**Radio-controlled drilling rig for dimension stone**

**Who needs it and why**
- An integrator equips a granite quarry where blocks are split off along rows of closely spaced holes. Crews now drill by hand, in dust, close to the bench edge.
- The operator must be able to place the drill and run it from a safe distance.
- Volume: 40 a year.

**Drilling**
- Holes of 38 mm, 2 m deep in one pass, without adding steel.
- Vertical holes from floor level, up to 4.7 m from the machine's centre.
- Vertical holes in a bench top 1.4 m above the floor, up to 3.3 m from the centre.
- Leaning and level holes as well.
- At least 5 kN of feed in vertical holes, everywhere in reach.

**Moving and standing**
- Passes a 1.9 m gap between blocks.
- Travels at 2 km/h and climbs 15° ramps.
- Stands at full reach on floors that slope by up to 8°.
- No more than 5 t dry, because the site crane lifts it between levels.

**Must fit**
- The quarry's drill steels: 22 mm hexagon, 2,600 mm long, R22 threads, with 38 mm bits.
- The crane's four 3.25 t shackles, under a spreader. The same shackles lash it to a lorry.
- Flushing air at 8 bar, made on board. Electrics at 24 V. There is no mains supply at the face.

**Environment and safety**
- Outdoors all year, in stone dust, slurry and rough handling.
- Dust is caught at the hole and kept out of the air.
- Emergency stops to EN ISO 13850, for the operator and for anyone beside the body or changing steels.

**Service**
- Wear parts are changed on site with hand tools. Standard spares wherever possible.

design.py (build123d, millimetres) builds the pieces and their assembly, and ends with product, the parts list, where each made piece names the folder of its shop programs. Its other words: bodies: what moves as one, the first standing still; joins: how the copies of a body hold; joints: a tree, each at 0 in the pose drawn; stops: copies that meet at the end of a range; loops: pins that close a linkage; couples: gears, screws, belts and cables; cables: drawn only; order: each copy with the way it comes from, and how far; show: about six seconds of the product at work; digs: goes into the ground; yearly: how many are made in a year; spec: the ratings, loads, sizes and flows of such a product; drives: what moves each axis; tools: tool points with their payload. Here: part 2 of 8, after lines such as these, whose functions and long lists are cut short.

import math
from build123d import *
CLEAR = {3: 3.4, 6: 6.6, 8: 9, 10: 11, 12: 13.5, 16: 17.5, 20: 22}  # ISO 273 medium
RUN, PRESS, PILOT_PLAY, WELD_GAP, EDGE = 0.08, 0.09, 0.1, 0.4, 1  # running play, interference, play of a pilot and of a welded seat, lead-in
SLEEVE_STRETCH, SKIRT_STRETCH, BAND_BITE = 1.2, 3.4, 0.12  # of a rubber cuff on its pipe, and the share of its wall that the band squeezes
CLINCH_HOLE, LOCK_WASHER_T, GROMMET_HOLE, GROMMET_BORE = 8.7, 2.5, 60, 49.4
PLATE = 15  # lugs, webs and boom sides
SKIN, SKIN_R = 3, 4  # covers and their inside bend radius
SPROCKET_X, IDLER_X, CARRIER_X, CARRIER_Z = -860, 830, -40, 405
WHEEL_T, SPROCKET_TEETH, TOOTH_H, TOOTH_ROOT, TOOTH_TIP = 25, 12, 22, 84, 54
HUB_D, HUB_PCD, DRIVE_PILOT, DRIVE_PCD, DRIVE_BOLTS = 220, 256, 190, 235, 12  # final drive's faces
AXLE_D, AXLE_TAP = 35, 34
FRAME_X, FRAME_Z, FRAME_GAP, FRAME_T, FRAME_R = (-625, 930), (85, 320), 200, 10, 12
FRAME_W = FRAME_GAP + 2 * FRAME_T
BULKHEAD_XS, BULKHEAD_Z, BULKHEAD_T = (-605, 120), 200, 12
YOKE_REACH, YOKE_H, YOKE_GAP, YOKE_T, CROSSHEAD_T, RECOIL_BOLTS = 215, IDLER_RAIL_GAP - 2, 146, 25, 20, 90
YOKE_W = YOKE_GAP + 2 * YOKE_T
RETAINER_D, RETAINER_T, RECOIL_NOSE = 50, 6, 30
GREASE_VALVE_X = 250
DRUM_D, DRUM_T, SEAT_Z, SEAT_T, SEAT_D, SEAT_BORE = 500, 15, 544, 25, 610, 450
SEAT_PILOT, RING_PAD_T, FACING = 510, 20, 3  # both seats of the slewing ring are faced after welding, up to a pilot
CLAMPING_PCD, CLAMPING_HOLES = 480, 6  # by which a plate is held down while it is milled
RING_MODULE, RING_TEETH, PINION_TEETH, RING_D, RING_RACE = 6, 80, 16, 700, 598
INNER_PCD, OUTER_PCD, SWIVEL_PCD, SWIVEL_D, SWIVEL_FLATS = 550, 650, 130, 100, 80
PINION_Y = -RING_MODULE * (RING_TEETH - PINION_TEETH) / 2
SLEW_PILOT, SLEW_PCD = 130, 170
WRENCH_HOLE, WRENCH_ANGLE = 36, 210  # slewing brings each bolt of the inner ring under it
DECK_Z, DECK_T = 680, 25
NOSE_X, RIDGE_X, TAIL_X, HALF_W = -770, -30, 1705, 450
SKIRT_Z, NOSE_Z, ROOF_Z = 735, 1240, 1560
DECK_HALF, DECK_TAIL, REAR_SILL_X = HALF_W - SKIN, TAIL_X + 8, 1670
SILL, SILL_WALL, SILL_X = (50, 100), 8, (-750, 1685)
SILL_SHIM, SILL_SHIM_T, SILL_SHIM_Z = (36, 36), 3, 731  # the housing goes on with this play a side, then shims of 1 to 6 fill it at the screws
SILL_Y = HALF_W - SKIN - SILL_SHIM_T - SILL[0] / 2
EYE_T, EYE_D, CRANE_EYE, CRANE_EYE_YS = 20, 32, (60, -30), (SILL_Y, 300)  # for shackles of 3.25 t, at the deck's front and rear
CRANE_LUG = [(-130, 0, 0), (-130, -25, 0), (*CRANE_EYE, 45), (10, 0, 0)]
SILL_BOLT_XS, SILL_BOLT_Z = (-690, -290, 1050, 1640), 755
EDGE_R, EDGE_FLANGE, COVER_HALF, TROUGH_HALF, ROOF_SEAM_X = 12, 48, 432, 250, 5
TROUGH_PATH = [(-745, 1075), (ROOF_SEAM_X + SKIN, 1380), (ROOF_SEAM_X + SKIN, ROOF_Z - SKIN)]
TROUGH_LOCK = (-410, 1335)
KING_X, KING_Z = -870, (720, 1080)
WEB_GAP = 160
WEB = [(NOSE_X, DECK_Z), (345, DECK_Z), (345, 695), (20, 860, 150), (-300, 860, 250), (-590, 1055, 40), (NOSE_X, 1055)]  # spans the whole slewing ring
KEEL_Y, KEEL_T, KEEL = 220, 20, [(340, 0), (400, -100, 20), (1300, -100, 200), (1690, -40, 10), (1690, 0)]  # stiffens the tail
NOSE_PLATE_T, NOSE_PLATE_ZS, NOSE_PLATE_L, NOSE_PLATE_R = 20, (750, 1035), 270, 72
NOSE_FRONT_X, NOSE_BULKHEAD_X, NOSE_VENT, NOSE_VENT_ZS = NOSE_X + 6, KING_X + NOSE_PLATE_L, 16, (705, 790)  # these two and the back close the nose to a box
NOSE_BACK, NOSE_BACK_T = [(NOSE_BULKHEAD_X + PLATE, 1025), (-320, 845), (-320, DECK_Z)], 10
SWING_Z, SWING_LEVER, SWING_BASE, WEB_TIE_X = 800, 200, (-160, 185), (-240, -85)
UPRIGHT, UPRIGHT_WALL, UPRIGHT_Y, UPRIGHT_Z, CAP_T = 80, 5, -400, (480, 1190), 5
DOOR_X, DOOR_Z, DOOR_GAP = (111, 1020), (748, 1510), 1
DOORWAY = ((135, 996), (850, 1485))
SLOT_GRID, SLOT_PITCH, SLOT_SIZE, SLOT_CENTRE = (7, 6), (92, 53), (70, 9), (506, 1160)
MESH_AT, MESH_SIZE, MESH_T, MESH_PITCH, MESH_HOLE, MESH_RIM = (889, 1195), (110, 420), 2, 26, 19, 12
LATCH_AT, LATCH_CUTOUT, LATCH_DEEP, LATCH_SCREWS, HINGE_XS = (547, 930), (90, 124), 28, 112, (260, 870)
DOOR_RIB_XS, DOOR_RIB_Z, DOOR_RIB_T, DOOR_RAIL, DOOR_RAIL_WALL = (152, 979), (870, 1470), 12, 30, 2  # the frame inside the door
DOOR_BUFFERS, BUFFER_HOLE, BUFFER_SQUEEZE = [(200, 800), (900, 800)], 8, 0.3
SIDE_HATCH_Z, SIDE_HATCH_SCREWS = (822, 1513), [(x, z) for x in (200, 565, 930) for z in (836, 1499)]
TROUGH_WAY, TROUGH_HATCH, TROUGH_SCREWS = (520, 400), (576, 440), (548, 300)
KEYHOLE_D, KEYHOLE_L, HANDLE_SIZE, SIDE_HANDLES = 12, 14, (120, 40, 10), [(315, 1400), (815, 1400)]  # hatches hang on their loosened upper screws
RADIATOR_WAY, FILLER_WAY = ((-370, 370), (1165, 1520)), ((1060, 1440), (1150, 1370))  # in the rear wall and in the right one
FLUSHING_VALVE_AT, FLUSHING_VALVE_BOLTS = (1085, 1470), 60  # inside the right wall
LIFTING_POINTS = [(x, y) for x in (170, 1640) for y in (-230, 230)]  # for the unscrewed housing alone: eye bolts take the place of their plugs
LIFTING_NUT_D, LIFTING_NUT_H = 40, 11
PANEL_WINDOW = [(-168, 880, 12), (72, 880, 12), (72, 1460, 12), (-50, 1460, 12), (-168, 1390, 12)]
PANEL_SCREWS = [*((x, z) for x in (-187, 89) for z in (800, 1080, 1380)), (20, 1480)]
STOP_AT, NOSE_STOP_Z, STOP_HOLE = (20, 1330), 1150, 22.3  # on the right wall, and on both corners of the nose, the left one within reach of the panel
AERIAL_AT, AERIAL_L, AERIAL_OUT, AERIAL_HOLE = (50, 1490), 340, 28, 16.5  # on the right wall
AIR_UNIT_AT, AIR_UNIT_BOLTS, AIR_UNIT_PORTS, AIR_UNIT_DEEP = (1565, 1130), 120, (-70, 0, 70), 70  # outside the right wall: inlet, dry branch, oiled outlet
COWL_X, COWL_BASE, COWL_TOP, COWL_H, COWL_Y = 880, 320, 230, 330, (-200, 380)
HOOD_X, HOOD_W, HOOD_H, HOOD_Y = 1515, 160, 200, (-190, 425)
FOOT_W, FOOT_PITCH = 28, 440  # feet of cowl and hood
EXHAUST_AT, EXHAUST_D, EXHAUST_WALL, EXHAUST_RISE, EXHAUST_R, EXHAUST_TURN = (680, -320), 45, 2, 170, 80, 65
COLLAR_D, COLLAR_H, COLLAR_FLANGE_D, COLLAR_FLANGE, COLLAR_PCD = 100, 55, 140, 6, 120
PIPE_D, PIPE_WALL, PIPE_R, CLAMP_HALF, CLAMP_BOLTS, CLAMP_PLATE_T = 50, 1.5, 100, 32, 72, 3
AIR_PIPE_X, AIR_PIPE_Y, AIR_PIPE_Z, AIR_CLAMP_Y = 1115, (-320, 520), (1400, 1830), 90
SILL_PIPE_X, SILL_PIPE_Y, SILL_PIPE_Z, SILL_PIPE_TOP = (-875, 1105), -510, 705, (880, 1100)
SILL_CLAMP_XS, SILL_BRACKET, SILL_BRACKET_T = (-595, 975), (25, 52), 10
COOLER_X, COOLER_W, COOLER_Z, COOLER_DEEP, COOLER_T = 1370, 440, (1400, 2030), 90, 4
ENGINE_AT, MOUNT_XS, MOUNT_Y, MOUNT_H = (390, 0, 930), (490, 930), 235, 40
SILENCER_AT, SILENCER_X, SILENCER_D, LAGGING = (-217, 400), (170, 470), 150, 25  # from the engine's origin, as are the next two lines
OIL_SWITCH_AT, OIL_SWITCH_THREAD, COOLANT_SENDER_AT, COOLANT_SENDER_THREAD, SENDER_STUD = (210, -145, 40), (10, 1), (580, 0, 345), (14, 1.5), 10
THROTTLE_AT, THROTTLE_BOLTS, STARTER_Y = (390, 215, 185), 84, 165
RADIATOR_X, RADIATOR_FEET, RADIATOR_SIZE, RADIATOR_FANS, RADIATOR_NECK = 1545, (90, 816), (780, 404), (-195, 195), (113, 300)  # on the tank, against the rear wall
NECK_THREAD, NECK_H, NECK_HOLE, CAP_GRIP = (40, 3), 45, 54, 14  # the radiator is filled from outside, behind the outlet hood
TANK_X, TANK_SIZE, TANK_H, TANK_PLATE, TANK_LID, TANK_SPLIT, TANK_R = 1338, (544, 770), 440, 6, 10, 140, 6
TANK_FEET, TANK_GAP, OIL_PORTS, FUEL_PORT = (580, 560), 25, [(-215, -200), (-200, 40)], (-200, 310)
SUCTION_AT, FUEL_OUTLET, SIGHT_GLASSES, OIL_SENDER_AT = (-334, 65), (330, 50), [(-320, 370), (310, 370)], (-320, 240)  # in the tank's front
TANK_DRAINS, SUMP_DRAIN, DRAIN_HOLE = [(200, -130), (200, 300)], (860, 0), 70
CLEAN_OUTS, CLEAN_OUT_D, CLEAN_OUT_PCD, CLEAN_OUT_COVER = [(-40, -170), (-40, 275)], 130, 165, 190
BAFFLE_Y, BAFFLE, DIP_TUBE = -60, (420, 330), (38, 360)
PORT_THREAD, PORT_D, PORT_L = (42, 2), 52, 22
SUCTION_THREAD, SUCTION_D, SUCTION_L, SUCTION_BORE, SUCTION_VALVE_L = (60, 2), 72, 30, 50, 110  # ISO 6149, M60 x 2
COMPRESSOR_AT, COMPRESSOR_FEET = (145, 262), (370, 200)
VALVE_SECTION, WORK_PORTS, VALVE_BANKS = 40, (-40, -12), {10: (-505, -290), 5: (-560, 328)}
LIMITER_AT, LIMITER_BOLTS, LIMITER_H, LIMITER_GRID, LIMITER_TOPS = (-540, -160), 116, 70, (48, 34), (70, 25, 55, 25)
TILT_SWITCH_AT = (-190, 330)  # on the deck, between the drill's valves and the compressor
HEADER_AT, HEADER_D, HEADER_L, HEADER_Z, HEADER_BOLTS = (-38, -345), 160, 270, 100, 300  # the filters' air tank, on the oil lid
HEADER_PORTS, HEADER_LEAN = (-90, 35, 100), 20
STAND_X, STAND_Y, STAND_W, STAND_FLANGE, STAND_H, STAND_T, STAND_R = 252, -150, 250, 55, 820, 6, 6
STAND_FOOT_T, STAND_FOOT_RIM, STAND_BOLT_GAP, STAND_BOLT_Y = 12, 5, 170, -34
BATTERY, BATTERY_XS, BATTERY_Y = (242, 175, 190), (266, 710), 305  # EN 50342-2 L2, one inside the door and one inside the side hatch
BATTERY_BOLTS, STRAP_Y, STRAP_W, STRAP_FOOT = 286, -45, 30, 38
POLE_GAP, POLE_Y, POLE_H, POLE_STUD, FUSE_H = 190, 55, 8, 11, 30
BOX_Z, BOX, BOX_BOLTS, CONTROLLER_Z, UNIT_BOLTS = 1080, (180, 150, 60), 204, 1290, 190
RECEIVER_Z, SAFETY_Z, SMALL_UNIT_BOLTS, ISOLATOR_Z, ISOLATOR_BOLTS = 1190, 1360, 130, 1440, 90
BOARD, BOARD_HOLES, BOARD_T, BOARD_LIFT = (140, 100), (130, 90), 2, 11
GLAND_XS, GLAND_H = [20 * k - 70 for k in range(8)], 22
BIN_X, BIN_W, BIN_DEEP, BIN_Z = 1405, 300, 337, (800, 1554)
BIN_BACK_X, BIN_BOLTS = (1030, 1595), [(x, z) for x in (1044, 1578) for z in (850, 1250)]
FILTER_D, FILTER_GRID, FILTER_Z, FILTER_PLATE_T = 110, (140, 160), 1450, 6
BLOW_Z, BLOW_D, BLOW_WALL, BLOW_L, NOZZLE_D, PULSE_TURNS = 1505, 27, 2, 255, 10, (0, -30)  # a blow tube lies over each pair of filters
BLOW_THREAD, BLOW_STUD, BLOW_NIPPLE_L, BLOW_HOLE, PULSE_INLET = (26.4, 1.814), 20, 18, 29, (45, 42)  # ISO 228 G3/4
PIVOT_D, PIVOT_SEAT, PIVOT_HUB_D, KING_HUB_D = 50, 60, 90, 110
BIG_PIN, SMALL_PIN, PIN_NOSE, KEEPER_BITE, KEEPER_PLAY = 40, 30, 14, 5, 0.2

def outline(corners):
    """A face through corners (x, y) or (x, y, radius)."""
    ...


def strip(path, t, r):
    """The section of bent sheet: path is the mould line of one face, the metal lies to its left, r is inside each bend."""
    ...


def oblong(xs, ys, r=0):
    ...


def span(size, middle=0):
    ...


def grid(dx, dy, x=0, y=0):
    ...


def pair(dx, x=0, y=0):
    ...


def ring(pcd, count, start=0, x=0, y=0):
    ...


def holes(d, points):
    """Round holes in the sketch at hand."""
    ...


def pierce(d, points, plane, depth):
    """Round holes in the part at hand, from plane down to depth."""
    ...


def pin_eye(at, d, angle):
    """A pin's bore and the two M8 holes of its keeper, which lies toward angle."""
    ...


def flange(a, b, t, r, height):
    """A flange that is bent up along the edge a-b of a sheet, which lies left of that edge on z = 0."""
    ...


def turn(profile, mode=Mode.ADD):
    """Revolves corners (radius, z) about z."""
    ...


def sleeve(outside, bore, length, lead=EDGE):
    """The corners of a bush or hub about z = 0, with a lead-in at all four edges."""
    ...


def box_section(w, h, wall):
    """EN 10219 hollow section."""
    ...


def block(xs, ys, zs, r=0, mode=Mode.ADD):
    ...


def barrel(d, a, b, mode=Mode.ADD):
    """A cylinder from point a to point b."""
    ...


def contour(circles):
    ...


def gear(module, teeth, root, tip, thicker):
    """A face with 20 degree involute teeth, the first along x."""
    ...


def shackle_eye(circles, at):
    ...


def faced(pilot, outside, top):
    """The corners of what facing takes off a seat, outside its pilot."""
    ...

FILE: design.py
def make_yoke_leg():
    """The idler's slide block: it runs between two rails of the frame."""
    with BuildPart() as leg:
        with BuildSketch():
            add(outline([(-YOKE_REACH, -YOKE_H / 2), (YOKE_H / 2, -YOKE_H / 2, 6), (YOKE_H / 2, YOKE_H / 2, 6), (-YOKE_REACH, YOKE_H / 2)]))
            holes(AXLE_D + 0.3, [(0, 0)])
        extrude(amount=YOKE_T / 2, both=True)
    return leg.part


def make_crosshead():
    """The legs are fillet welded to it inside the fork; their outer seams are bevelled and dressed flush."""
    with BuildPart() as head:
        with BuildSketch():
            RectangleRounded(YOKE_W, YOKE_H, 3)
            holes(CLEAR[12], pair(RECOIL_BOLTS))
        extrude(amount=CROSSHEAD_T)
    return head.part


def make_axle_retainer():
    with BuildPart() as washer:
        with BuildSketch():
            Circle(RETAINER_D / 2)
            holes(CLEAR[16], [(0, 0)])
        extrude(amount=RETAINER_T)
    return washer.part


def make_recoil_unit():
    """Preloaded spring on a grease cylinder; its flange lies on z = 0, its nose points to -z."""
    length = IDLER_X - YOKE_REACH - CROSSHEAD_T - BULKHEAD_XS[1] - BULKHEAD_T / 2
    coils = [(r, -30 - 28 * k - z) for k in range(8) for r, z in ((30, 0), (47, 4), (47, 18), (30, 22))]
    with BuildPart() as unit:
        turn([(0, 0), (30, 0), *coils, (30, -256), (48, -256), (48, -272), (38, -272), (38, -length), (RECOIL_NOSE / 2, -length), (RECOIL_NOSE / 2, -length - 25), (0, -length - 25)])
        block(span(130), span(90), (-24, 0), 10)
        valve = GREASE_VALVE_X - IDLER_X + YOKE_REACH + CROSSHEAD_T
        barrel(24, (0, 0, valve), (75, 0, valve))  # grease valve
        barrel(7, (75, 0, valve), (88, 0, valve))
        pierce(12, pair(RECOIL_BOLTS), Plane.XY, 24)
    return unit.part


def make_travel_motor():
    face = -FRAME_W / 2
    with BuildPart() as motor:
        turn([(0, -225), (80, -225), (DRIVE_PILOT / 2, -205), (DRIVE_PILOT / 2, face), (135, face), (135, face + 18), (60, face + 18), (60, 60), (0, 60)])
        block(span(130), span(110), (-265, -225), 10)
        pierce(12, ring(DRIVE_PCD, DRIVE_BOLTS), Plane.XY.offset(face + 18), 18)
    return motor.part


def make_travel_hub():
    r, seat = HUB_D / 2, -WHEEL_T / 2
    with BuildPart() as hub:
        turn([(60.05, -89), (r, -89), (r, seat - 22), (145, seat - 22), (145, seat), (r, seat), (r, 135), (r - 6, 141), (r - 6, 152), (r - 14, 160), (0, 160), (0, 60.5), (60.05, 60.5)])
        pierce(12, ring(HUB_PCD, 8), Plane.XY.offset(seat), 22)
        for x, y in ring(130, 2, 60):
            barrel(22, (x, y, 160), (x, y, 165))  # oil plugs
    return hub.part


RING_Z = SEAT_Z + SEAT_T - FACING
RING_H, INNER_RING_H = DECK_Z - DECK_T - RING_PAD_T + FACING - RING_Z, 55


def make_inner_ring():
    pitch, race, pilot = RING_MODULE * RING_TEETH / 2, RING_RACE / 2, (SEAT_PILOT + PILOT_PLAY) / 2
    with BuildPart() as inner:
        turn([(0, FACING + 1), (pilot, FACING + 1), (pilot, 0), (race, 0), (race, 24), (race + 8, 32), (race, 40), (race, INNER_RING_H), (0, INNER_RING_H)])
        extrude(gear(RING_MODULE, RING_TEETH, pitch - 0.8 * RING_MODULE, pitch + 1.25 * RING_MODULE, 0.4), INNER_RING_H, dir=(0, 0, 1), mode=Mode.SUBTRACT)
        pierce(CLEAR[16], ring(INNER_PCD, 12), Plane.XY.offset(INNER_RING_H), INNER_RING_H)
    return inner.part


def make_outer_ring():
    race = (RING_RACE + PILOT_PLAY) / 2
    with BuildPart() as outer:
        turn([(race, 8), (RING_D / 2, 8), (RING_D / 2, RING_H), (race, RING_H), (race, 40), (race + 8, 32), (race, 24)])
        pierce(20, ring(OUTER_PCD, 8, 22.5), Plane.XY.offset(RING_H), 45)
    return outer.part


SWIVEL_H = 300


def make_swivel_body():
    with BuildPart() as body:
        turn([(0, 0), (80, 0), (80, 15), (SWIVEL_D / 2, 15), (SWIVEL_D / 2, SWIVEL_H), (30, SWIVEL_H), (30, 120), (38, 120), (38, 100), (0, 100)])
        pierce(CLEAR[10], ring(SWIVEL_PCD, 4, 45), Plane.XY.offset(15), 15)
    return body.part


def make_swivel_spindle():
    with BuildPart() as spindle:
        barrel(SWIVEL_D, (0, 0, SWIVEL_H + 0.1), (0, 0, SWIVEL_H + 150))
        block(span(SWIVEL_FLATS), span(2 * SWIVEL_D), (0, 2 * SWIVEL_H), mode=Mode.INTERSECT)
        barrel(59.9, (0, 0, 101), (0, 0, SWIVEL_H + 1))
        barrel(75, (0, 0, 100.1), (0, 0, 119.9))  # thrust collar
    return spindle.part


def make_slew_motor():
    with BuildPart() as motor:
        turn([(25, -DECK_T - RING_PAD_T), (SLEW_PILOT / 2, -DECK_T - RING_PAD_T), (SLEW_PILOT / 2, 0), (95, 0), (95, 16), (70, 16), (70, 150), (62, 160), (62, 290), (0, 290), (0, 80), (25, 80)])
        block(span(90), span(90), (290, 335), 8)
        barrel(44, (0, 0, 255), (0, -90, 255))  # encoder
        pierce(CLEAR[12], ring(SLEW_PCD, 4, 45), Plane.XY.offset(16), 16)
    return motor.part


def make_slew_pinion():
    pitch, low = RING_MODULE * PINION_TEETH / 2, RING_Z + 2 * FACING - DECK_Z
    with BuildPart() as pinion:
        extrude(Plane.XY.offset(low) * gear(RING_MODULE, PINION_TEETH, pitch - 1.25 * RING_MODULE, pitch + RING_MODULE, -0.4), INNER_RING_H - FACING, dir=(0, 0, 1))
        barrel(49.9, (0, 0, low), (0, 0, 79.5))
    return pinion.part


# ---------------------------------------------------------------- deck
MOUNTS = [(x, y) for x in MOUNT_XS for y in (-MOUNT_Y, MOUNT_Y)]
STAND_BOLTS = pair(STAND_BOLT_GAP, STAND_X, STAND_Y + STAND_BOLT_Y)
STRAP_BOLTS = [p for s, x in zip((-1, 1), BATTERY_XS) for p in pair(BATTERY_BOLTS, x, s * (BATTERY_Y - STRAP_Y))]


def valve_feet(sections):
    return grid(sections * VALVE_SECTION + 36, 90)


def moved(points, x, y):
    return [(u + x, v + y) for u, v in points]


WRENCH_AT = ring(INNER_PCD, 1, WRENCH_ANGLE)[0]
DECK_M10 = [*grid(*TANK_FEET, TANK_X), *grid(*COMPRESSOR_FEET, *COMPRESSOR_AT), *STAND_BOLTS, *pair(LIMITER_BOLTS, *LIMITER_AT),
            *[p for n, at in VALVE_BANKS.items() for p in moved(valve_feet(n), *at)]]


def make_deck():
    with BuildPart() as deck:
        with BuildSketch():
            add(oblong((NOSE_X, DECK_TAIL), span(2 * DECK_HALF), 5))
            RectangleRounded(SWIVEL_FLATS + 1, SWIVEL_D + 4, 10, mode=Mode.SUBTRACT)  # turns the swivel's spindle
            holes(SLEW_PILOT + 2, [(0, PINION_Y)])
            holes(WRENCH_HOLE, [WRENCH_AT])
            holes(DRAIN_HOLE, [SUMP_DRAIN, *moved(TANK_DRAINS, TANK_X, 0)])
            holes(CLEAR[20], ring(OUTER_PCD, 8, 22.5))
            holes(12, ring(SLEW_PCD, 4, 45, 0, PINION_Y) + MOUNTS)
            holes(10, DECK_M10)
            holes(8, STRAP_BOLTS)
        extrude(amount=-DECK_T)
        pierce(6, moved(ring(56, 2, 90), *TILT_SWITCH_AT), Plane.XY, 18)
    return deck.part


def make_ring_pad():
    """Welded under the deck. The ring's seat and the motor's bore are cut in one set-up, which fixes the backlash."""
    with BuildPart() as pad:
        with BuildSketch():
            Circle(RING_D / 2)
            holes(SWIVEL_D + 20, [(0, 0)])
            holes(SLEW_PILOT + PILOT_PLAY, [(0, PINION_Y)])
            holes(WRENCH_HOLE + 2, [WRENCH_AT])
            holes(CLEAR[20], ring(OUTER_PCD, 8, 22.5))
            holes(CLEAR[6], ring(CLAMPING_PCD, CLAMPING_HOLES))
        extrude(amount=RING_PAD_T)
        turn(faced(RING_RACE, RING_D, FACING), Mode.SUBTRACT)
    return pad.part


def make_deck_plug():
    r = (WRENCH_HOLE + SLEEVE_STRETCH) / 2
    with BuildPart() as plug:
        turn([(0, -14), (r - 2 * EDGE, -14), (r, -10), (r, 0), (r + 4, 0), (r + 4, 3), (0, 3)])
    return plug.part


def make_sill():
    with BuildPart() as sill:
        extrude(Plane.YZ.offset(SILL_X[0]) * box_section(*SILL, SILL_WALL), SILL_X[1] - SILL_X[0])
        pierce(8, [(x, SILL_BOLT_Z - DECK_Z - SILL[1] / 2) for x in SILL_BOLT_XS], Plane.XZ.offset(SILL[0] / 2), SILL[0])
    return sill.part


def make_rear_sill():
    with BuildPart() as sill:
        extrude(box_section(*SILL, SILL_WALL), SILL_Y - SILL[0] / 2, both=True)
        pierce(10, [(0, 0)], Plane.YZ.offset(SILL[0] / 2), SILL_WALL)  # vent
    return sill.part


def make_sill_shim():
    """It is pushed up behind the wall, over a housing screw; its lower edge lies on y = 0."""
    w, h = SILL_SHIM
    with BuildPart() as plate:
        with BuildSketch():
            add(oblong(span(w), (0, h), 3))
            with Locations((0, SILL_BOLT_Z - SILL_SHIM_Z + h / 2)):
                SlotCenterToCenter(h, CLEAR[8], rotation=90, mode=Mode.SUBTRACT)
        extrude(amount=SILL_SHIM_T)
    return plate.part


def make_crane_lug():
    """Welded under the deck, whose edge lies at x = 0. The rig hangs from four, under a spreader, with its boom folded."""
    return shackle_eye(CRANE_LUG, CRANE_EYE)


def make_keel():
    with BuildPart() as keel:
        extrude(outline(KEEL), KEEL_T / 2, both=True)
    return keel.part


def make_nose_web():
    with BuildPart() as web:
        extrude(outline(WEB), PLATE / 2, both=True)
    return web.part


def make_web_tie():
    """Joins the webs behind the swing cylinder's lugs."""
    with BuildPart() as tie:
        extrude(oblong(WEB_TIE_X, span(WEB_GAP)), NOSE_PLATE_T / 2, both=True)
    return tie.part


def make_nose_plate():
    half, reach = WEB_GAP / 2, NOSE_X - KING_X
    with BuildPart() as plate:
        with BuildSketch():
            Circle(NOSE_PLATE_R)
            add(outline([(0, -NOSE_PLATE_R), (reach, -half), (NOSE_PLATE_L, -half), (NOSE_PLATE_L, half), (reach, half), (0, NOSE_PLATE_R)]))
            holes(KING_HUB_D + WELD_GAP, [(0, 0)])
        extrude(amount=NOSE_PLATE_T / 2, both=True)
    return plate.part


def make_nose_front():
    """Between the two nose plates: it takes the boom's roll when that is swung aside."""
    with BuildPart() as plate:
        extrude(oblong(span(WEB_GAP), (NOSE_PLATE_ZS[0] + NOSE_PLATE_T / 2, NOSE_PLATE_ZS[1] - NOSE_PLATE_T / 2)), PLATE)
    return plate.part


def make_nose_bulkhead():
    """Behind both nose plates, down to the deck."""
    with BuildPart() as plate:
        with BuildSketch():
            add(oblong(span(WEB_GAP), (DECK_Z, NOSE_PLATE_ZS[1] + NOSE_PLATE_T / 2)))
            holes(NOSE_VENT, [(0, z) for z in NOSE_VENT_ZS])
        extrude(amount=PLATE)
    return plate.part


def make_nose_back():
    with BuildPart() as back:
        extrude(strip(NOSE_BACK, NOSE_BACK_T, FRAME_R), WEB_GAP / 2, both=True)
    return back.part


def make_king_hub():
    with BuildPart() as hub:
        turn(sleeve(KING_HUB_D, PIVOT_SEAT, KING_Z[1] - KING_Z[0]))
    return hub.part


def lug(height, foot, d):
    """A cylinder's lug: the pin lies at the origin, the foot at y = -height."""
    with BuildPart() as plate:
        with BuildSketch():
            add(contour([(-foot / 2, -height, 0), (foot / 2, -height, 0), (0, 0, d + 6)]))
            pin_eye((0, 0), d, -90)
        extrude(amount=PLATE / 2, both=True)
    return plate.part


def make_swing_lug():
    return lug(SWING_BASE[1] - WEB_GAP / 2 - PLATE, 140, SMALL_PIN)


def make_upright():
    with BuildPart() as post:
        extrude(box_section(UPRIGHT, UPRIGHT, UPRIGHT_WALL), UPRIGHT_Z[1] - UPRIGHT_Z[0])
    return post.part


def make_upright_cap():
    with BuildPart() as cap:
        extrude(oblong(span(UPRIGHT - 4), span(UPRIGHT - 4), 8), CAP_T)
    return cap.part


def make_sill_bracket():
    w, tip = SILL_BRACKET
    with BuildPart() as bracket:
        with BuildSketch():
            add(outline([(-w, -tip, 6), (w, -tip, 6), (w, -DECK_HALF - SILL_PIPE_Y), (-w, -DECK_HALF - SILL_PIPE_Y)]))
            holes(6, [(0, y) for y in span(CLAMP_BOLTS)])
        extrude(amount=-SILL_BRACKET_T)
    return bracket.part


# ---------------------------------------------------------------- power unit
def make_engine_mount():
    with BuildPart() as mount:
        turn([(0, -16), (6, -16), (6, 0), (36, 0), (36, 4), (31, 10), (31, MOUNT_H - 10), (36, MOUNT_H - 4), (36, MOUNT_H), (0, MOUNT_H)])
        pierce(12, [(0, 0)], Plane.XY.offset(MOUNT_H), 20)
    return mount.part


OIL_SWITCH_FACE, COOLANT_SENDER_FACE, THROTTLE_FACE = (Plane(at, x_dir=x, z_dir=z) for at, x, z in (
    (OIL_SWITCH_AT, (1, 0, 0), (0, -1, 0)), (COOLANT_SENDER_AT, (0, 1, 0), (1, 0, 0)), (THROTTLE_AT, (1, 0, 0), (0, 1, 0))))


def make_engine():
    """The origin is the middle of the flywheel housing's face, which has an SAE B pad."""
    foot = DECK_Z + MOUNT_H - ENGINE_AT[2]
    feet = moved(MOUNTS, -ENGINE_AT[0], 0)
    with BuildPart() as engine:
        barrel(370, (0, 0, 0), (80, 0, 0))  # flywheel housing
        block((80, 590), span(290), (-110, 290), 20)  # crankcase
        block((130, 570), span(240), (-215, -110), 30)  # sump
        block((90, 580), span(230), (290, 385), 15)  # head
        block((105, 565), span(150), (385, 440), 30)  # rocker cover
        block((590, 625), span(260), (-80, 300), 12)  # timing case
        for x, y in feet:
            block(span(70, x), sorted((0.5 * y, 1.15 * y)), (foot, foot + 15), 8)
            block(span(70, x), sorted((0.5 * y, 0.72 * y)), (foot + 15, -40))
        barrel(SILENCER_D + 2 * LAGGING, (SILENCER_X[0] - LAGGING, *SILENCER_AT), (SILENCER_X[1] + LAGGING, *SILENCER_AT))  # silencer in its insulating jacket
        for x in range(200, 441, 80):
            barrel(76, (x, -90, 335), (x, -190, 375))  # lagged branches
            barrel(40, (x, 100, 335), (x, 170, 335))
        barrel(70, (150, 170, 335), (490, 170, 335))  # inlet manifold
        barrel(165, (500, -90, 525), (500, 190, 525))  # air cleaner
        barrel(60, (480, 170, 335), (480, 170, 500))
        barrel(125, (400, -190, 160), (600, -190, 160))  # alternator
        barrel(95, (80, STARTER_Y, 60), (290, STARTER_Y, 60))  # starter
        block((330, 520), (140, THROTTLE_AT[1]), span(100, THROTTLE_AT[2]), 4)  # injection pump
        barrel(85, (300, -140, 30), (300, -250, 30))  # oil filter
        block((625, 650), (-260, 130), (-85, 250), 8)  # guard over the belt and its pulleys
        barrel(24, (SUMP_DRAIN[0] - ENGINE_AT[0], 0, -215), (SUMP_DRAIN[0] - ENGINE_AT[0], 0, -227))  # drain plug
        pierce(CLEAR[12], feet, Plane.XY.offset(foot + 15), 15)
        pierce(101.6, [(0, 0)], -Plane.YZ, 12)
        pierce(12, pair(146), -Plane.YZ, 28)
        pierce(OIL_SWITCH_THREAD[0], [(0, 0)], OIL_SWITCH_FACE, SENDER_STUD + 4)
        pierce(COOLANT_SENDER_THREAD[0], [(0, 0)], COOLANT_SENDER_FACE, SENDER_STUD + 4)
        pierce(6, pair(THROTTLE_BOLTS), THROTTLE_FACE, 16)
    return engine.part


def sender(thread, corners, length):
    """Screws in along -z; its plug points to +z."""
    with BuildPart() as body:
        barrel(thread, (0, 0, -SENDER_STUD), (0, 0, 0))
        extrude(outline(ring(corners, 6)), 12)
        barrel(0.8 * corners, (0, 0, 12), (0, 0, length - 12))
        block(span(14), span(10), (length - 12, length), 2)  # keyed plug
    return body.part


def make_oil_switch():
    return sender(OIL_SWITCH_THREAD[0], 27, 45)


def make_coolant_sender():
    return sender(COOLANT_SENDER_THREAD[0], 22, 40)


def make_oil_sender():
    with BuildPart() as body:
        add(sender(PORT_THREAD[0], 58, 50))
        barrel(20, (0, 0, -SENDER_STUD), (0, 0, -110))  # probe for level and temperature
    return body.part


def make_throttle_actuator():
    """It moves the injection pump's rack, and its spring shuts the fuel off."""
    with BuildPart() as body:
        block(span(THROTTLE_BOLTS + 20), span(50), (0, 4), 8)
        barrel(60, (0, 0, 0), (0, 0, 55))
        block(span(14), span(10), (55, 67), 2)  # keyed plug
        pierce(CLEAR[6], pair(THROTTLE_BOLTS), Plane.XY.offset(4), 4)
    return body.part


def make_pump():
    """SAE B two-bolt flange on z = 0."""
    with BuildPart() as pump:
        with BuildSketch():
            SlotOverall(176, 60)
            Circle(62)
            holes(CLEAR[12], pair(146))
        extrude(amount=14)
        barrel(101.5, (0, 0, -9), (0, 0, 0))
        block(span(112), span(170), (14, 195), 22)  # piston pump
        block(span(70), (85, 120), (90, 190), 5)  # load-sensing regulator
        block(span(90), span(105), (195, 285), 25)  # gear pump
    return pump.part


def make_radiator():
    """Water and oil cores side by side. Two guarded fans blow through them and straight out of the rear wall, to which a foam frame seals them."""
    (w, h), rear = RADIATOR_SIZE, TAIL_X - SKIN - 1 - RADIATOR_X
    with BuildPart() as radiator:
        for side in (-1, 1):
            block(span(RADIATOR_FEET[0] + 40), sorted((side * (w / 2 - 20), side * (RADIATOR_FEET[1] / 2 + 14))), (0, 6), 6)
        block((-25, rear), span(w), (6, h), 6)  # shroud and cores
        extrude([Plane.YZ.offset(rear - 12) * oblong(span(16, y), (40, h - 30)) for y in range(-345, 346, 30)], 12, mode=Mode.SUBTRACT)
        for y in RADIATOR_FANS:
            axis = Plane((0, y, h / 2 + 3), x_dir=(0, 1, 0), z_dir=(-1, 0, 0))
            barrel(w / 2 - 10, axis.origin, axis.origin + axis.z_dir * 55)  # guard
            extrude([axis.offset(45) * Face(Wire.make_circle(r + 8), [Wire.make_circle(r)]) for r in range(56, 180, 12)], 10, mode=Mode.SUBTRACT)
            barrel(80, axis.origin, axis.origin + axis.z_dir * 135)  # gear motor
        barrel(NECK_THREAD[0], (*RADIATOR_NECK, h), (*RADIATOR_NECK, h + NECK_H))  # the filler neck rises through the roof
        pierce(NECK_THREAD[0] - 8, [RADIATOR_NECK], Plane.XY.offset(h + NECK_H), NECK_H)
        pierce(CLEAR[10], grid(*RADIATOR_FEET), Plane.XY.offset(6), 6)
    return radiator.part


def make_radiator_cap():
    """Its seal lies on the neck at z = 0."""
    r = NECK_THREAD[0] / 2
    with BuildPart() as cap:
        turn([(0, 0), (r, 0), (r, -CAP_GRIP), (r + 8, -CAP_GRIP), (r + 8, 6, 4), (0, 6)])
    return cap.part


def make_tank_floor():
    with BuildPart() as floor:
        with BuildSketch():
            RectangleRounded(TANK_FEET[0] + 28, TANK_SIZE[1] + 8, 10)
            holes(CLEAR[10], grid(*TANK_FEET))
            holes(PORT_THREAD[0] - 2, TANK_DRAINS)
        extrude(amount=TANK_PLATE)
    return floor.part


def make_tank_wall():
    x, y = TANK_SIZE[0] / 2, TANK_SIZE[1] / 2
    with BuildPart() as wall:
        extrude(strip([(SKIN - x, -y), (x, -y), (x, y)], SKIN, TANK_R), TANK_H)
    return wall.part


def make_tank_front():
    face = Plane.YZ.offset(SKIN - TANK_SIZE[0] / 2)
    with BuildPart() as wall:
        add(make_tank_wall(), rotation=(0, 0, 180))
        pierce(SUCTION_THREAD[0] - 2, [SUCTION_AT], face, SKIN)
        pierce(PORT_THREAD[0] - 2, [FUEL_OUTLET, *SIGHT_GLASSES, OIL_SENDER_AT], face, SKIN)
    return wall.part


def make_tank_baffle():
    """The returning oil goes round its rear end and sheds its air before it reaches the suction port."""
    with BuildPart() as baffle:
        extrude(oblong((0, BAFFLE[0]), (0, BAFFLE[1])), SKIN)
    return baffle.part


def make_tank_divider():
    with BuildPart() as divider:
        extrude(oblong(span(TANK_SIZE[0] - 2 * SKIN), (0, TANK_H)), SKIN)
    return divider.part


def tank_lid(side, inner, ports, clean_out, feet=()):
    """Its outer edge overhangs the tank and carries the radiator."""
    with BuildPart() as lid:
        with BuildSketch():
            add(oblong(span(TANK_SIZE[0] + 10), sorted((inner, side * (RADIATOR_FEET[1] / 2 + 16)))))
            holes(PORT_THREAD[0] - 2, ports)
            holes(CLEAN_OUT_D, [clean_out])
            holes(8, [*ring(CLEAN_OUT_PCD, 6, 0, *clean_out), *feet])
            holes(10, pair(RADIATOR_FEET[0], RADIATOR_X - TANK_X, side * RADIATOR_FEET[1] / 2))
        extrude(amount=TANK_LID)
    return lid.part


def make_oil_lid():
    return tank_lid(-1, TANK_SPLIT, OIL_PORTS, CLEAN_OUTS[0], pair(HEADER_BOLTS, *HEADER_AT))


def make_fuel_lid():
    return tank_lid(1, TANK_SPLIT + TANK_GAP - SKIN, [FUEL_PORT], CLEAN_OUTS[1])


def make_tank_cover():
    with BuildPart() as cover:
        with BuildSketch():
            Circle(CLEAN_OUT_COVER / 2)
            holes(CLEAR[8], ring(CLEAN_OUT_PCD, 6))
        extrude(amount=TANK_PLATE)
    return cover.part


def weld_socket(d, length, thread):
    with BuildPart() as socket:
        barrel(d, (0, 0, 0), (0, 0, length))
        pierce(thread, [(0, 0)], Plane.XY.offset(length), length)
    return socket.part


def make_tank_socket():
    return weld_socket(PORT_D, PORT_L, PORT_THREAD[0])


def make_suction_socket():
    return weld_socket(SUCTION_D, SUCTION_L, SUCTION_THREAD[0])


def make_drain_plug():
    with BuildPart() as plug:
        barrel(PORT_THREAD[0], (0, 0, -20), (0, 0, 0))
        barrel(PORT_D, (0, 0, 0), (0, 0, 4))
        extrude(Plane.XY.offset(4) * outline(ring(35, 6)), 14)
    return plug.part


def make_sight_glass():
    with BuildPart() as glass:
        barrel(PORT_THREAD[0], (0, 0, -20), (0, 0, 0))
        extrude(outline(ring(58, 6)), 10)
        pierce(32, [(0, 0)], Plane.XY.offset(10), 3)
    return glass.part


def shut_off(thread, bore, length):
    """A ball valve whose stud points to -z, its lever toward +y."""
    r = bore / 2 + 14
    with BuildPart() as valve:
        barrel(thread, (0, 0, -20), (0, 0, 0))
        barrel(thread + 10, (0, 0, 0), (0, 0, 12))
        barrel(2 * r, (0, 0, 12), (0, 0, length))
        barrel(16, (0, 0, length / 2), (0, r + 14, length / 2))
        block(span(18), (r + 10, r + 14), (length / 2 - 10, 1.4 * length))
        barrel(bore, (0, 0, -20), (0, 0, length), Mode.SUBTRACT)
    return valve.part


def make_suction_valve():
    return shut_off(SUCTION_THREAD[0], SUCTION_BORE, SUCTION_VALVE_L)


def make_fuel_cock():
    return shut_off(PORT_THREAD[0], 6, 50)


def make_filler_cap():
    with BuildPart() as cap:
        turn([(0, -20), (21, -20), (21, 0), (26, 0), (26, 25), (38, 30), (38, 62, 8), (0, 62)])
    return cap.part

def make_return_filter():
    with BuildPart() as can:
        turn([(0, -20), (21, -20), (21, 0), (45, 0), (45, 40), (52, 42), (52, 150, 15), (0, 150)])
        barrel(DIP_TUBE[0], (0, 0, -20), (0, 0, -DIP_TUBE[1]))  # ends well under the oil's level
    return can.part


def make_compressor():
    with BuildPart() as unit:
        block(span(COMPRESSOR_FEET[0] + 36), span(COMPRESSOR_FEET[1] + 36), (18, 26), 8)
        for x, y in grid(*COMPRESSOR_FEET):
            barrel(32, (x, y, 0), (x, y, 18))
        block((-160, -10), span(170), (26, 230), 30)  # air end
        barrel(100, (-85, 0, 230), (-85, 0, 400))  # hydraulic motor
        barrel(170, (75, 0, 26), (75, 0, 480))  # separator
        barrel(95, (75, 0, 480), (75, 0, 610))
        barrel(50, (-20, 0, 150), (20, 0, 150))
        pierce(CLEAR[10], grid(*COMPRESSOR_FEET), Plane.XY.offset(26), 26)
    return unit.part


def valve_bank(sections):
    length = sections * VALVE_SECTION
    with BuildPart() as bank:
        block(span(length + 64), span(118), (0, 12), 6)
        for k in range(sections):
            x = (k + 0.5) * VALVE_SECTION - length / 2
            block(span(VALVE_SECTION - 2, x), span(110), (12, 140), 3)
            barrel(32, (x, 30, 140), (x, 30, 215))  # 24 V proportional coils
            for y in WORK_PORTS:
                barrel(22, (x, y, 140), (x, y, 165))
        pierce(CLEAR[10], valve_feet(sections), Plane.XY.offset(12), 12)
    return bank.part


def make_boom_valves():
    return valve_bank(10)


def make_drill_valves():
    return valve_bank(5)


def make_feed_limiter():
    """A proportional relief valve and a pressure transducer in one block."""
    with BuildPart() as valve:
        block(span(LIMITER_BOLTS + 26), span(70), (0, 12), 6)
        block(span(LIMITER_BOLTS - 28), span(70), (12, LIMITER_H), 3)
        for at, d, height in zip(grid(*LIMITER_GRID), (32, 22, 22, 22), LIMITER_TOPS):  # coil, inlet, transducer, outlet
            barrel(d, (*at, LIMITER_H), (*at, LIMITER_H + height))
        pierce(CLEAR[10], pair(LIMITER_BOLTS), Plane.XY.offset(12), 12)
    return valve.part


def header_port(k):
    return Pos(HEADER_PORTS[k], 0, HEADER_Z) * Rot(HEADER_LEAN * (k > 0), 0, 0) * Pos(0, 0, HEADER_D / 2 + 20)


def make_header_tank():
    """One inlet, and an outlet for each pulse valve."""
    r, end = HEADER_D / 2, HEADER_L / 2
    with BuildPart() as tank:
        block(span(HEADER_BOLTS + 30), span(50), (0, 6), 6)
        for x in span(HEADER_L - 100):
            block(span(8, x), span(50), (6, HEADER_Z - r + 10))  # saddles
        revolve(Plane.XZ * oblong(span(HEADER_L), (HEADER_Z, HEADER_Z + r)), Axis((0, 0, HEADER_Z), (1, 0, 0)))
        fillet([e for e in tank.edges().filter_by(GeomType.CIRCLE) if abs(e.radius - r) < 0.01 and abs(e.arc_center.X) > end - 0.01], 35)
        for k, d in enumerate((20, 32, 32)):
            barrel(d, (HEADER_PORTS[k], 0, HEADER_Z), header_port(k).position)
        barrel(18, (0, 0, HEADER_Z), (0, 0.75 * r, HEADER_Z - r))  # drain cock
        pierce(CLEAR[8], pair(HEADER_BOLTS), Plane.XY.offset(6), 6)
    return tank.part


STAND_SCREWS = [*pair(BOX_BOLTS, 0, BOX_Z - DECK_Z), *pair(UNIT_BOLTS, 0, CONTROLLER_Z - DECK_Z), *pair(ISOLATOR_BOLTS, 0, ISOLATOR_Z - DECK_Z)]
STAND_BACK_SCREWS = [p for z in (RECEIVER_Z, SAFETY_Z) for p in pair(SMALL_UNIT_BOLTS, 0, z - DECK_Z)]


def make_control_stand():
    """A channel, whose flanges keep it from swaying with the track's links."""
    left, right = span(STAND_W)
    with BuildPart() as stand:
        extrude(Plane.XY.offset(STAND_FOOT_T) * strip([(right, -STAND_FLANGE), (right, 0), (left, 0), (left, -STAND_FLANGE)], STAND_T, STAND_R), STAND_H - STAND_FOOT_T)
        pierce(6, STAND_SCREWS + STAND_BACK_SCREWS, Plane.XZ.offset(STAND_T), STAND_T)
    return stand.part


def make_stand_foot():
    with BuildPart() as foot:
        with BuildSketch():
            add(oblong(span(STAND_W + 2 * STAND_FOOT_RIM), (-STAND_FLANGE - STAND_FOOT_RIM, STAND_FOOT_RIM), 4))
            holes(CLEAR[10], pair(STAND_BOLT_GAP, 0, STAND_BOLT_Y))
        extrude(amount=STAND_FOOT_T)
    return foot.part


def make_battery():
    """The strap lies between its two raised cell covers."""
    length, w, h = BATTERY
    with BuildPart() as battery:
        extrude(Plane.XZ * outline([(-length / 2, 0), (length / 2, 0), (length / 2, h, 6), (-length / 2, h, 6)]), w / 2, both=True)
        for ys in ((6 - w / 2, STRAP_Y - STRAP_W / 2 - 0.2), (STRAP_Y + STRAP_W / 2 + 0.2, POLE_Y - 25)):
            block(span(length - 30), ys, (h, h + 4))
        for x, y in pair(POLE_GAP, 0, POLE_Y):
            barrel(20, (x, y, h), (x, y, h + POLE_H))
            barrel(8, (x, y, h), (x, y, h + POLE_H + POLE_STUD))
    return battery.part


def make_terminal_fuse():
    with BuildPart() as fuse:
        barrel(22, (0, 0, 0), (0, 0, FUSE_H))
        pierce(8, [(0, 0)], -Plane.XY, POLE_STUD + 3)
    return fuse.part


def strap_path():
    width = BATTERY[0] + 0.6
    return hat(width, width, BATTERY[2], STRAP_FOOT)


def make_battery_strap():
    with BuildPart() as strap:
        extrude(Plane.XZ * strip(strap_path(), SKIN, SKIN_R), STRAP_W / 2, both=True)
        pierce(CLEAR[8], pair(BATTERY_BOLTS), Plane.XY.offset(SKIN), SKIN)
    return strap.part


LID_SCREWS = grid(BOX[0] - 16, BOX[1] - 16)


def make_control_box():
    with BuildPart() as box:
        block(span(BOX[0]), span(BOX[1]), (0, BOX[2]), 6)
        block(span(BOX_BOLTS + 20), span(30), (0, 4), 6)
        block(span(BOX[0] - 6), span(BOX[1] - 6), (3, BOX[2]), 3, Mode.SUBTRACT)
        for x, y in LID_SCREWS:
            barrel(14, (x, y, 3), (x, y, BOX[2]))
        for x, y in grid(*BOARD_HOLES):
            barrel(7, (x, y, 3), (x, y, BOARD_LIFT))
        for x in GLAND_XS:
            barrel(18, (x, -BOX[1] / 2 + 1, GLAND_H), (x, -BOX[1] / 2 - 16, GLAND_H))
            barrel(10, (x, -BOX[1] / 2 + 4, GLAND_H), (x, -BOX[1] / 2 - 16, GLAND_H), Mode.SUBTRACT)
        pierce(6, LID_SCREWS, Plane.XY.offset(BOX[2]), 16)
        pierce(3, grid(*BOARD_HOLES), Plane.XY.offset(BOARD_LIFT), 8)
        pierce(CLEAR[6], pair(BOX_BOLTS), Plane.XY.offset(4), 4)
    return box.part


def make_control_lid():
    with BuildPart() as lid:
        block(span(BOX[0]), span(BOX[1]), (0, 4), 6)
        pierce(CLEAR[6], LID_SCREWS, Plane.XY.offset(4), 4)
    return lid.part


def make_stop_board():
    with BuildPart() as board:
        with BuildSketch():
            Rectangle(*BOARD)
            holes(3.2, grid(*BOARD_HOLES))
        extrude(amount=BOARD_T)
    return board.part


def sealed_module(bolts):
    with BuildPart() as module:
        block(span(bolts + 22), span(40), (0, 4), 6)
        block(span(bolts - 26), span(110), (0, 42), 8)
        block(span(70), (-75, -55), (8, 34), 3)  # keyed socket
        pierce(CLEAR[6], pair(bolts), Plane.XY.offset(4), 4)
    return module.part


def make_controller():
    return sealed_module(UNIT_BOLTS)


def make_receiver():
    return sealed_module(SMALL_UNIT_BOLTS)


def make_safety_relay():
    return sealed_module(SMALL_UNIT_BOLTS)


def make_isolator():
    with BuildPart() as switch:
        block(span(ISOLATOR_BOLTS + 20), span(30), (0, 4), 6)
        block(span(68), span(68), (0, 45), 10)
        block(span(14), span(58), (45, 68), 5)  # handle
        for x in span(36):
            barrel(10, (x, 34, 22), (x, 52, 22))  # studs
        pierce(CLEAR[6], pair(ISOLATOR_BOLTS), Plane.XY.offset(4), 4)
    return switch.part


def make_flushing_valve():
    with BuildPart() as valve:
        block(span(FLUSHING_VALVE_BOLTS + 30), span(50), (0, 50), 6)
        barrel(36, (0, -25, 25), (0, -75, 25))  # coil
        pierce(6, pair(FLUSHING_VALVE_BOLTS), -Plane.XY, 14)
    return valve.part


def make_air_unit():
    """The water trap comes first. The filters' air leaves behind it, and only the drill's goes on through the oiler."""
    trap, _, oiler = AIR_UNIT_PORTS
    z = AIR_UNIT_DEEP / 2
    with BuildPart() as body:
        block((trap - z, oiler + z), span(60), (0, AIR_UNIT_DEEP), 6)
        barrel(64, (trap, -30, z), (trap, -200, z))
        barrel(14, (trap, -200, z), (trap, -220, z))  # float drain
        barrel(56, (oiler, -30, z), (oiler, -150, z))
        for x, d in zip(AIR_UNIT_PORTS, (36, 18, 36)):
            barrel(d, (x, 30, z), (x, 50, z))
        pierce(8, pair(AIR_UNIT_BOLTS), -Plane.XY, 18)
    return body.part


def make_aerial():
    """Its foot goes through the wall along -z; the whip stands along y."""
    with BuildPart() as aerial:
        turn([(0, -16), (8, -16), (8, 0), (13, 0), (13, AERIAL_OUT + 10, 4), (0, AERIAL_OUT + 10)])
        barrel(14, (0, 0, AERIAL_OUT), (0, 55, AERIAL_OUT))  # spring
        barrel(4, (0, 55, AERIAL_OUT), (0, AERIAL_L, AERIAL_OUT))
    return aerial.part


# ---------------------------------------------------------------- housing
CONTOUR = [(TAIL_X, SKIRT_Z), (TAIL_X, ROOF_Z), (RIDGE_X, ROOF_Z), (NOSE_X, NOSE_Z), (NOSE_X, SKIRT_Z)]
COOLER_LEADS = (COOLER_X, COOLER_Z[0] + 70)
COOLER_BOLTS = grid(COOLER_W - 90, 70, *COOLER_LEADS)
BLOW_AT = pair(FILTER_GRID[0], BIN_X, BLOW_Z)


def inset(path, by):
    """The line that runs by to the left of path."""
    points = [Vector(*p) for p in path]
    lefts = [(b - a).normalized().rotate(Axis.Z, 90) for a, b in zip(points, points[1:])]
    sides = [(lefts[max(k - 1, 0)], lefts[min(k, len(lefts) - 1)]) for k in range(len(points))]
    return [tuple(p + (a + b) * (by / (1 + a.dot(b))))[:2] for p, (a, b) in zip(points, sides)]


def side_wall():
    """A pan with the housing's contour, its outer face on z = 0."""
    corners = inset(CONTOUR, EDGE_R + 2 * SKIN)
    with BuildPart() as wall:
        with BuildSketch():
            add(outline(corners))
            holes(CLEAR[8], [(x, SILL_BOLT_Z) for x in SILL_BOLT_XS])
        extrude(amount=SKIN)
        for a, b in zip(corners, corners[1:]):
            way = (Vector(*b) - Vector(*a)).normalized()
            flange(Vector(*a) + way, Vector(*b) - way, SKIN, EDGE_R, EDGE_FLANGE)
    return wall.part


def make_left_wall():
    with BuildPart() as wall:
        add(side_wall())
        mirror(about=Plane.XY, mode=Mode.REPLACE)
        with BuildSketch():
            add(oblong(*DOORWAY, 15))
            add(outline(PANEL_WINDOW))
        extrude(amount=-SKIN, mode=Mode.SUBTRACT)
        pierce(CLINCH_HOLE, PANEL_SCREWS, Plane.XY, SKIN)
        pierce(CLEAR[10], BIN_BOLTS, Plane.XY, SKIN)
        pierce(BLOW_HOLE, BLOW_AT, Plane.XY, SKIN)
        pierce(BUFFER_HOLE, DOOR_BUFFERS, Plane.XY, SKIN)
    return wall.part


def make_right_wall():
    with BuildPart() as wall:
        add(side_wall())
        with BuildSketch():
            add(oblong(*DOORWAY, 15))
            add(oblong(*FILLER_WAY, 30))
            with Locations(STOP_AT):
                Circle(STOP_HOLE / 2)
        extrude(amount=SKIN, mode=Mode.SUBTRACT)
        pierce(CLEAR[6], pair(FLUSHING_VALVE_BOLTS, *FLUSHING_VALVE_AT), Plane.XY.offset(SKIN), SKIN)
        pierce(CLEAR[8], pair(AIR_UNIT_BOLTS, *AIR_UNIT_AT), Plane.XY.offset(SKIN), SKIN)
        pierce(AERIAL_HOLE, [AERIAL_AT], Plane.XY.offset(SKIN), SKIN)
        pierce(CLINCH_HOLE, SIDE_HATCH_SCREWS, Plane.XY.offset(SKIN), SKIN)
        pierce(CLEAR[10], COOLER_BOLTS, Plane.XY.offset(SKIN), SKIN)
        pierce(GROMMET_HOLE, [COOLER_LEADS], Plane.XY.offset(SKIN), SKIN)
    return wall.part


def keyholes(points, angle):
    """Slots in the sketch at hand, from each point toward angle, that end in a hole for the screw's head."""
    for x, y in points:
        with Locations(Location((x, y), angle) * Pos(KEYHOLE_L / 2, 0)):
            SlotCenterToCenter(KEYHOLE_L, CLEAR[6], mode=Mode.SUBTRACT)
        holes(KEYHOLE_D, ring(2 * KEYHOLE_L, 1, angle, x, y))


def make_hatch_handle():
    length, height, d = HANDLE_SIZE
    with BuildPart() as handle:
        with BuildLine():
            path = FilletPolyline(*[(x, 0, z) for x, z in ((-length / 2, 0), (-length / 2, height), (length / 2, height), (length / 2, 0))], radius=1.5 * d)
        with BuildSketch(), Locations((-length / 2, 0)):
            Circle(d / 2)
        sweep(path=path)
    return handle.part


def make_side_hatch():
    """Opens the way to the compressor, the starter and the air cleaner."""
    with BuildPart() as hatch:
        with BuildSketch():
            add(oblong(DOOR_X, SIDE_HATCH_Z, 8))
            with Locations(SLOT_CENTRE), GridLocations(*SLOT_PITCH, *SLOT_GRID):
                SlotOverall(*SLOT_SIZE, mode=Mode.SUBTRACT)
            holes(CLEAR[6], SIDE_HATCH_SCREWS[::2])
            keyholes(SIDE_HATCH_SCREWS[1::2], -90)
        extrude(amount=-SKIN)
    return hatch.part


COWL_SCREWS = grid(COWL_BASE + FOOT_W + 6, FOOT_PITCH, COWL_X, sum(COWL_Y) / 2)
HOOD_SCREWS = grid(HOOD_W + FOOT_W + 6, FOOT_PITCH, HOOD_X, sum(HOOD_Y) / 2)
AIR_CLAMP_BOLTS = pair(CLAMP_BOLTS, AIR_PIPE_X, AIR_CLAMP_Y)
FILTER_SWITCH_AT, HOSE_HOLES = (1640, -375), [(1265, 250), (1345, 250), (1203, -355)]
ROOF_NUTS = COWL_SCREWS + HOOD_SCREWS + AIR_CLAMP_BOLTS + ring(COLLAR_PCD, 3, 5, *EXHAUST_AT) + pair(70, *FILTER_SWITCH_AT)


def make_roof():
    with BuildPart() as roof:
        extrude(Plane.XZ * strip([*CONTOUR[:2], (ROOF_SEAM_X, ROOF_Z)], SKIN, EDGE_R), COVER_HALF, both=True)
        with BuildSketch(Plane.XY.offset(ROOF_Z)):
            add(oblong(span(COWL_BASE - 80, COWL_X), (COWL_Y[0] + 40, COWL_Y[1] - 40), 20))
            add(oblong(span(HOOD_W - 40, HOOD_X), (HOOD_Y[0] + 40, HOOD_Y[1] - 60), 20))
            with Locations((AIR_PIPE_X, AIR_PIPE_Y[0] + 30)):
                SlotOverall(140, PIPE_D + 8, rotation=90)
        extrude(amount=-SKIN, mode=Mode.SUBTRACT)
        with BuildSketch(Plane.YZ.offset(TAIL_X)):  # the radiator's air leaves here
            add(oblong(*RADIATOR_WAY, 20))
        extrude(amount=-SKIN, mode=Mode.SUBTRACT)
        top = Plane.XY.offset(ROOF_Z)
        pierce(CLINCH_HOLE, ROOF_NUTS, top, SKIN)
        pierce(EXHAUST_D + 15, [EXHAUST_AT], top, SKIN)
        pierce(GROMMET_HOLE, HOSE_HOLES, top, SKIN)
        pierce(CLEAR[10], LIFTING_POINTS, top, SKIN)
        pierce(NECK_HOLE, moved([RADIATOR_NECK], RADIATOR_X, 0), top, SKIN)
    return roof.part


def make_lifting_nut():
    """Its flange spreads the eye bolt's load under the roof."""
    with BuildPart() as nut:
        barrel(LIFTING_NUT_D, (0, 0, 0), (0, 0, -SKIN))
        barrel(18, (0, 0, 0), (0, 0, -LIFTING_NUT_H))
        pierce(10, [(0, 0)], Plane.XY, LIFTING_NUT_H)
    return nut.part


def make_nose_cover():
    with BuildPart() as cover:
        extrude(strip([(ROOF_SEAM_X, ROOF_Z), *CONTOUR[2:]], SKIN, EDGE_R), (COVER_HALF - TROUGH_HALF) / 2, both=True)
        pierce(STOP_HOLE, [(NOSE_STOP_Z, 0)], Plane.YZ.offset(NOSE_X + SKIN), SKIN)
    return cover.part


def make_trough_cheek():
    _, _, ridge, nose, _ = inset(CONTOUR, SKIN)
    (front, low), (back, high), _ = TROUGH_PATH
    with BuildPart() as cheek:
        with BuildSketch():
            add(outline([(nose[0], low - 20), (front + 30, low - 20), (back + 20, high - 20), (back + 20, ridge[1]), (*ridge, EDGE_R), (*nose, EDGE_R)]))
            holes(19.2, [TROUGH_LOCK])
        extrude(amount=SKIN / 2, both=True)
    return cheek.part


def trough_slope():
    """The middle of the trough's floor, on its upper face."""
    a, b = (Vector(*p) for p in inset(TROUGH_PATH, SKIN)[:2])
    return Plane((a + b) / 2, x_dir=b - a, z_dir=(b - a).rotate(Axis.Z, 90))


def make_trough_floor():
    with BuildPart() as floor:
        extrude(strip(TROUGH_PATH, SKIN, SKIN_R), TROUGH_HALF, both=True)
        with BuildSketch(trough_slope()):
            RectangleRounded(*TROUGH_WAY, 15)
        extrude(amount=-SKIN, mode=Mode.SUBTRACT)
        pierce(CLINCH_HOLE, grid(*TROUGH_SCREWS), trough_slope(), SKIN)
    return floor.part


def make_trough_hatch():
    """Opens the way to the valves, the swing cylinder and the slew motor."""
    with BuildPart() as hatch:
        with BuildSketch():
            RectangleRounded(*TROUGH_HATCH, 8)
            holes(CLEAR[6], grid(*TROUGH_SCREWS)[:2])
            keyholes(grid(*TROUGH_SCREWS)[2:], 180)
        extrude(amount=SKIN)
    return hatch.part


def make_cheek_plug():
    with BuildPart() as plug:
        turn([(0, -9), (9, -9), (10.1, -SKIN - 0.8), (9.5, -SKIN - 0.1), (9.5, 0), (20, 0), (17, 6), (0, 8)])
    return plug.part


def make_door():
    with BuildPart() as door:
        with BuildSketch():
            add(oblong(DOOR_X, DOOR_Z, 8))
            with Locations(SLOT_CENTRE), GridLocations(*SLOT_PITCH, *SLOT_GRID):
                SlotOverall(*SLOT_SIZE, mode=Mode.SUBTRACT)
            with Locations(MESH_AT):
                RectangleRounded(*MESH_SIZE, 12, mode=Mode.SUBTRACT)
            with Locations(LATCH_AT):
                RectangleRounded(*LATCH_CUTOUT, 12, mode=Mode.SUBTRACT)
            holes(CLEAR[6], pair(LATCH_SCREWS, *LATCH_AT))
        extrude(amount=SKIN)
    return door.part


def make_door_rib():
    with BuildPart() as rib:
        extrude(outline([(0, DOOR_RIB_Z[0]), (DOOR_RAIL / 2, DOOR_RIB_Z[0]), (DOOR_RAIL, DOOR_RIB_Z[0] + 200), (DOOR_RAIL, DOOR_RIB_Z[1]), (0, DOOR_RIB_Z[1])]), DOOR_RIB_T / 2, both=True)
    return rib.part


DOOR_RAIL_L = DOOR_RIB_XS[1] - DOOR_RIB_XS[0] - DOOR_RIB_T


def make_door_rail():
    """Takes the twist from the far rib to the gas spring."""
    with BuildPart() as rail:
        extrude(box_section(DOOR_RAIL, DOOR_RAIL, DOOR_RAIL_WALL), DOOR_RAIL_L / 2, both=True)
    return rail.part


def make_door_buffer():
    stem, head = BUFFER_HOLE / 2, DOOR_GAP + BUFFER_SQUEEZE
    with BuildPart() as buffer:
        turn([(0, -9), (stem - 1, -9), (stem + 0.8, -SKIN), (stem, -SKIN), (stem, 0), (10, 0), (9, head), (0, head)])
    return buffer.part
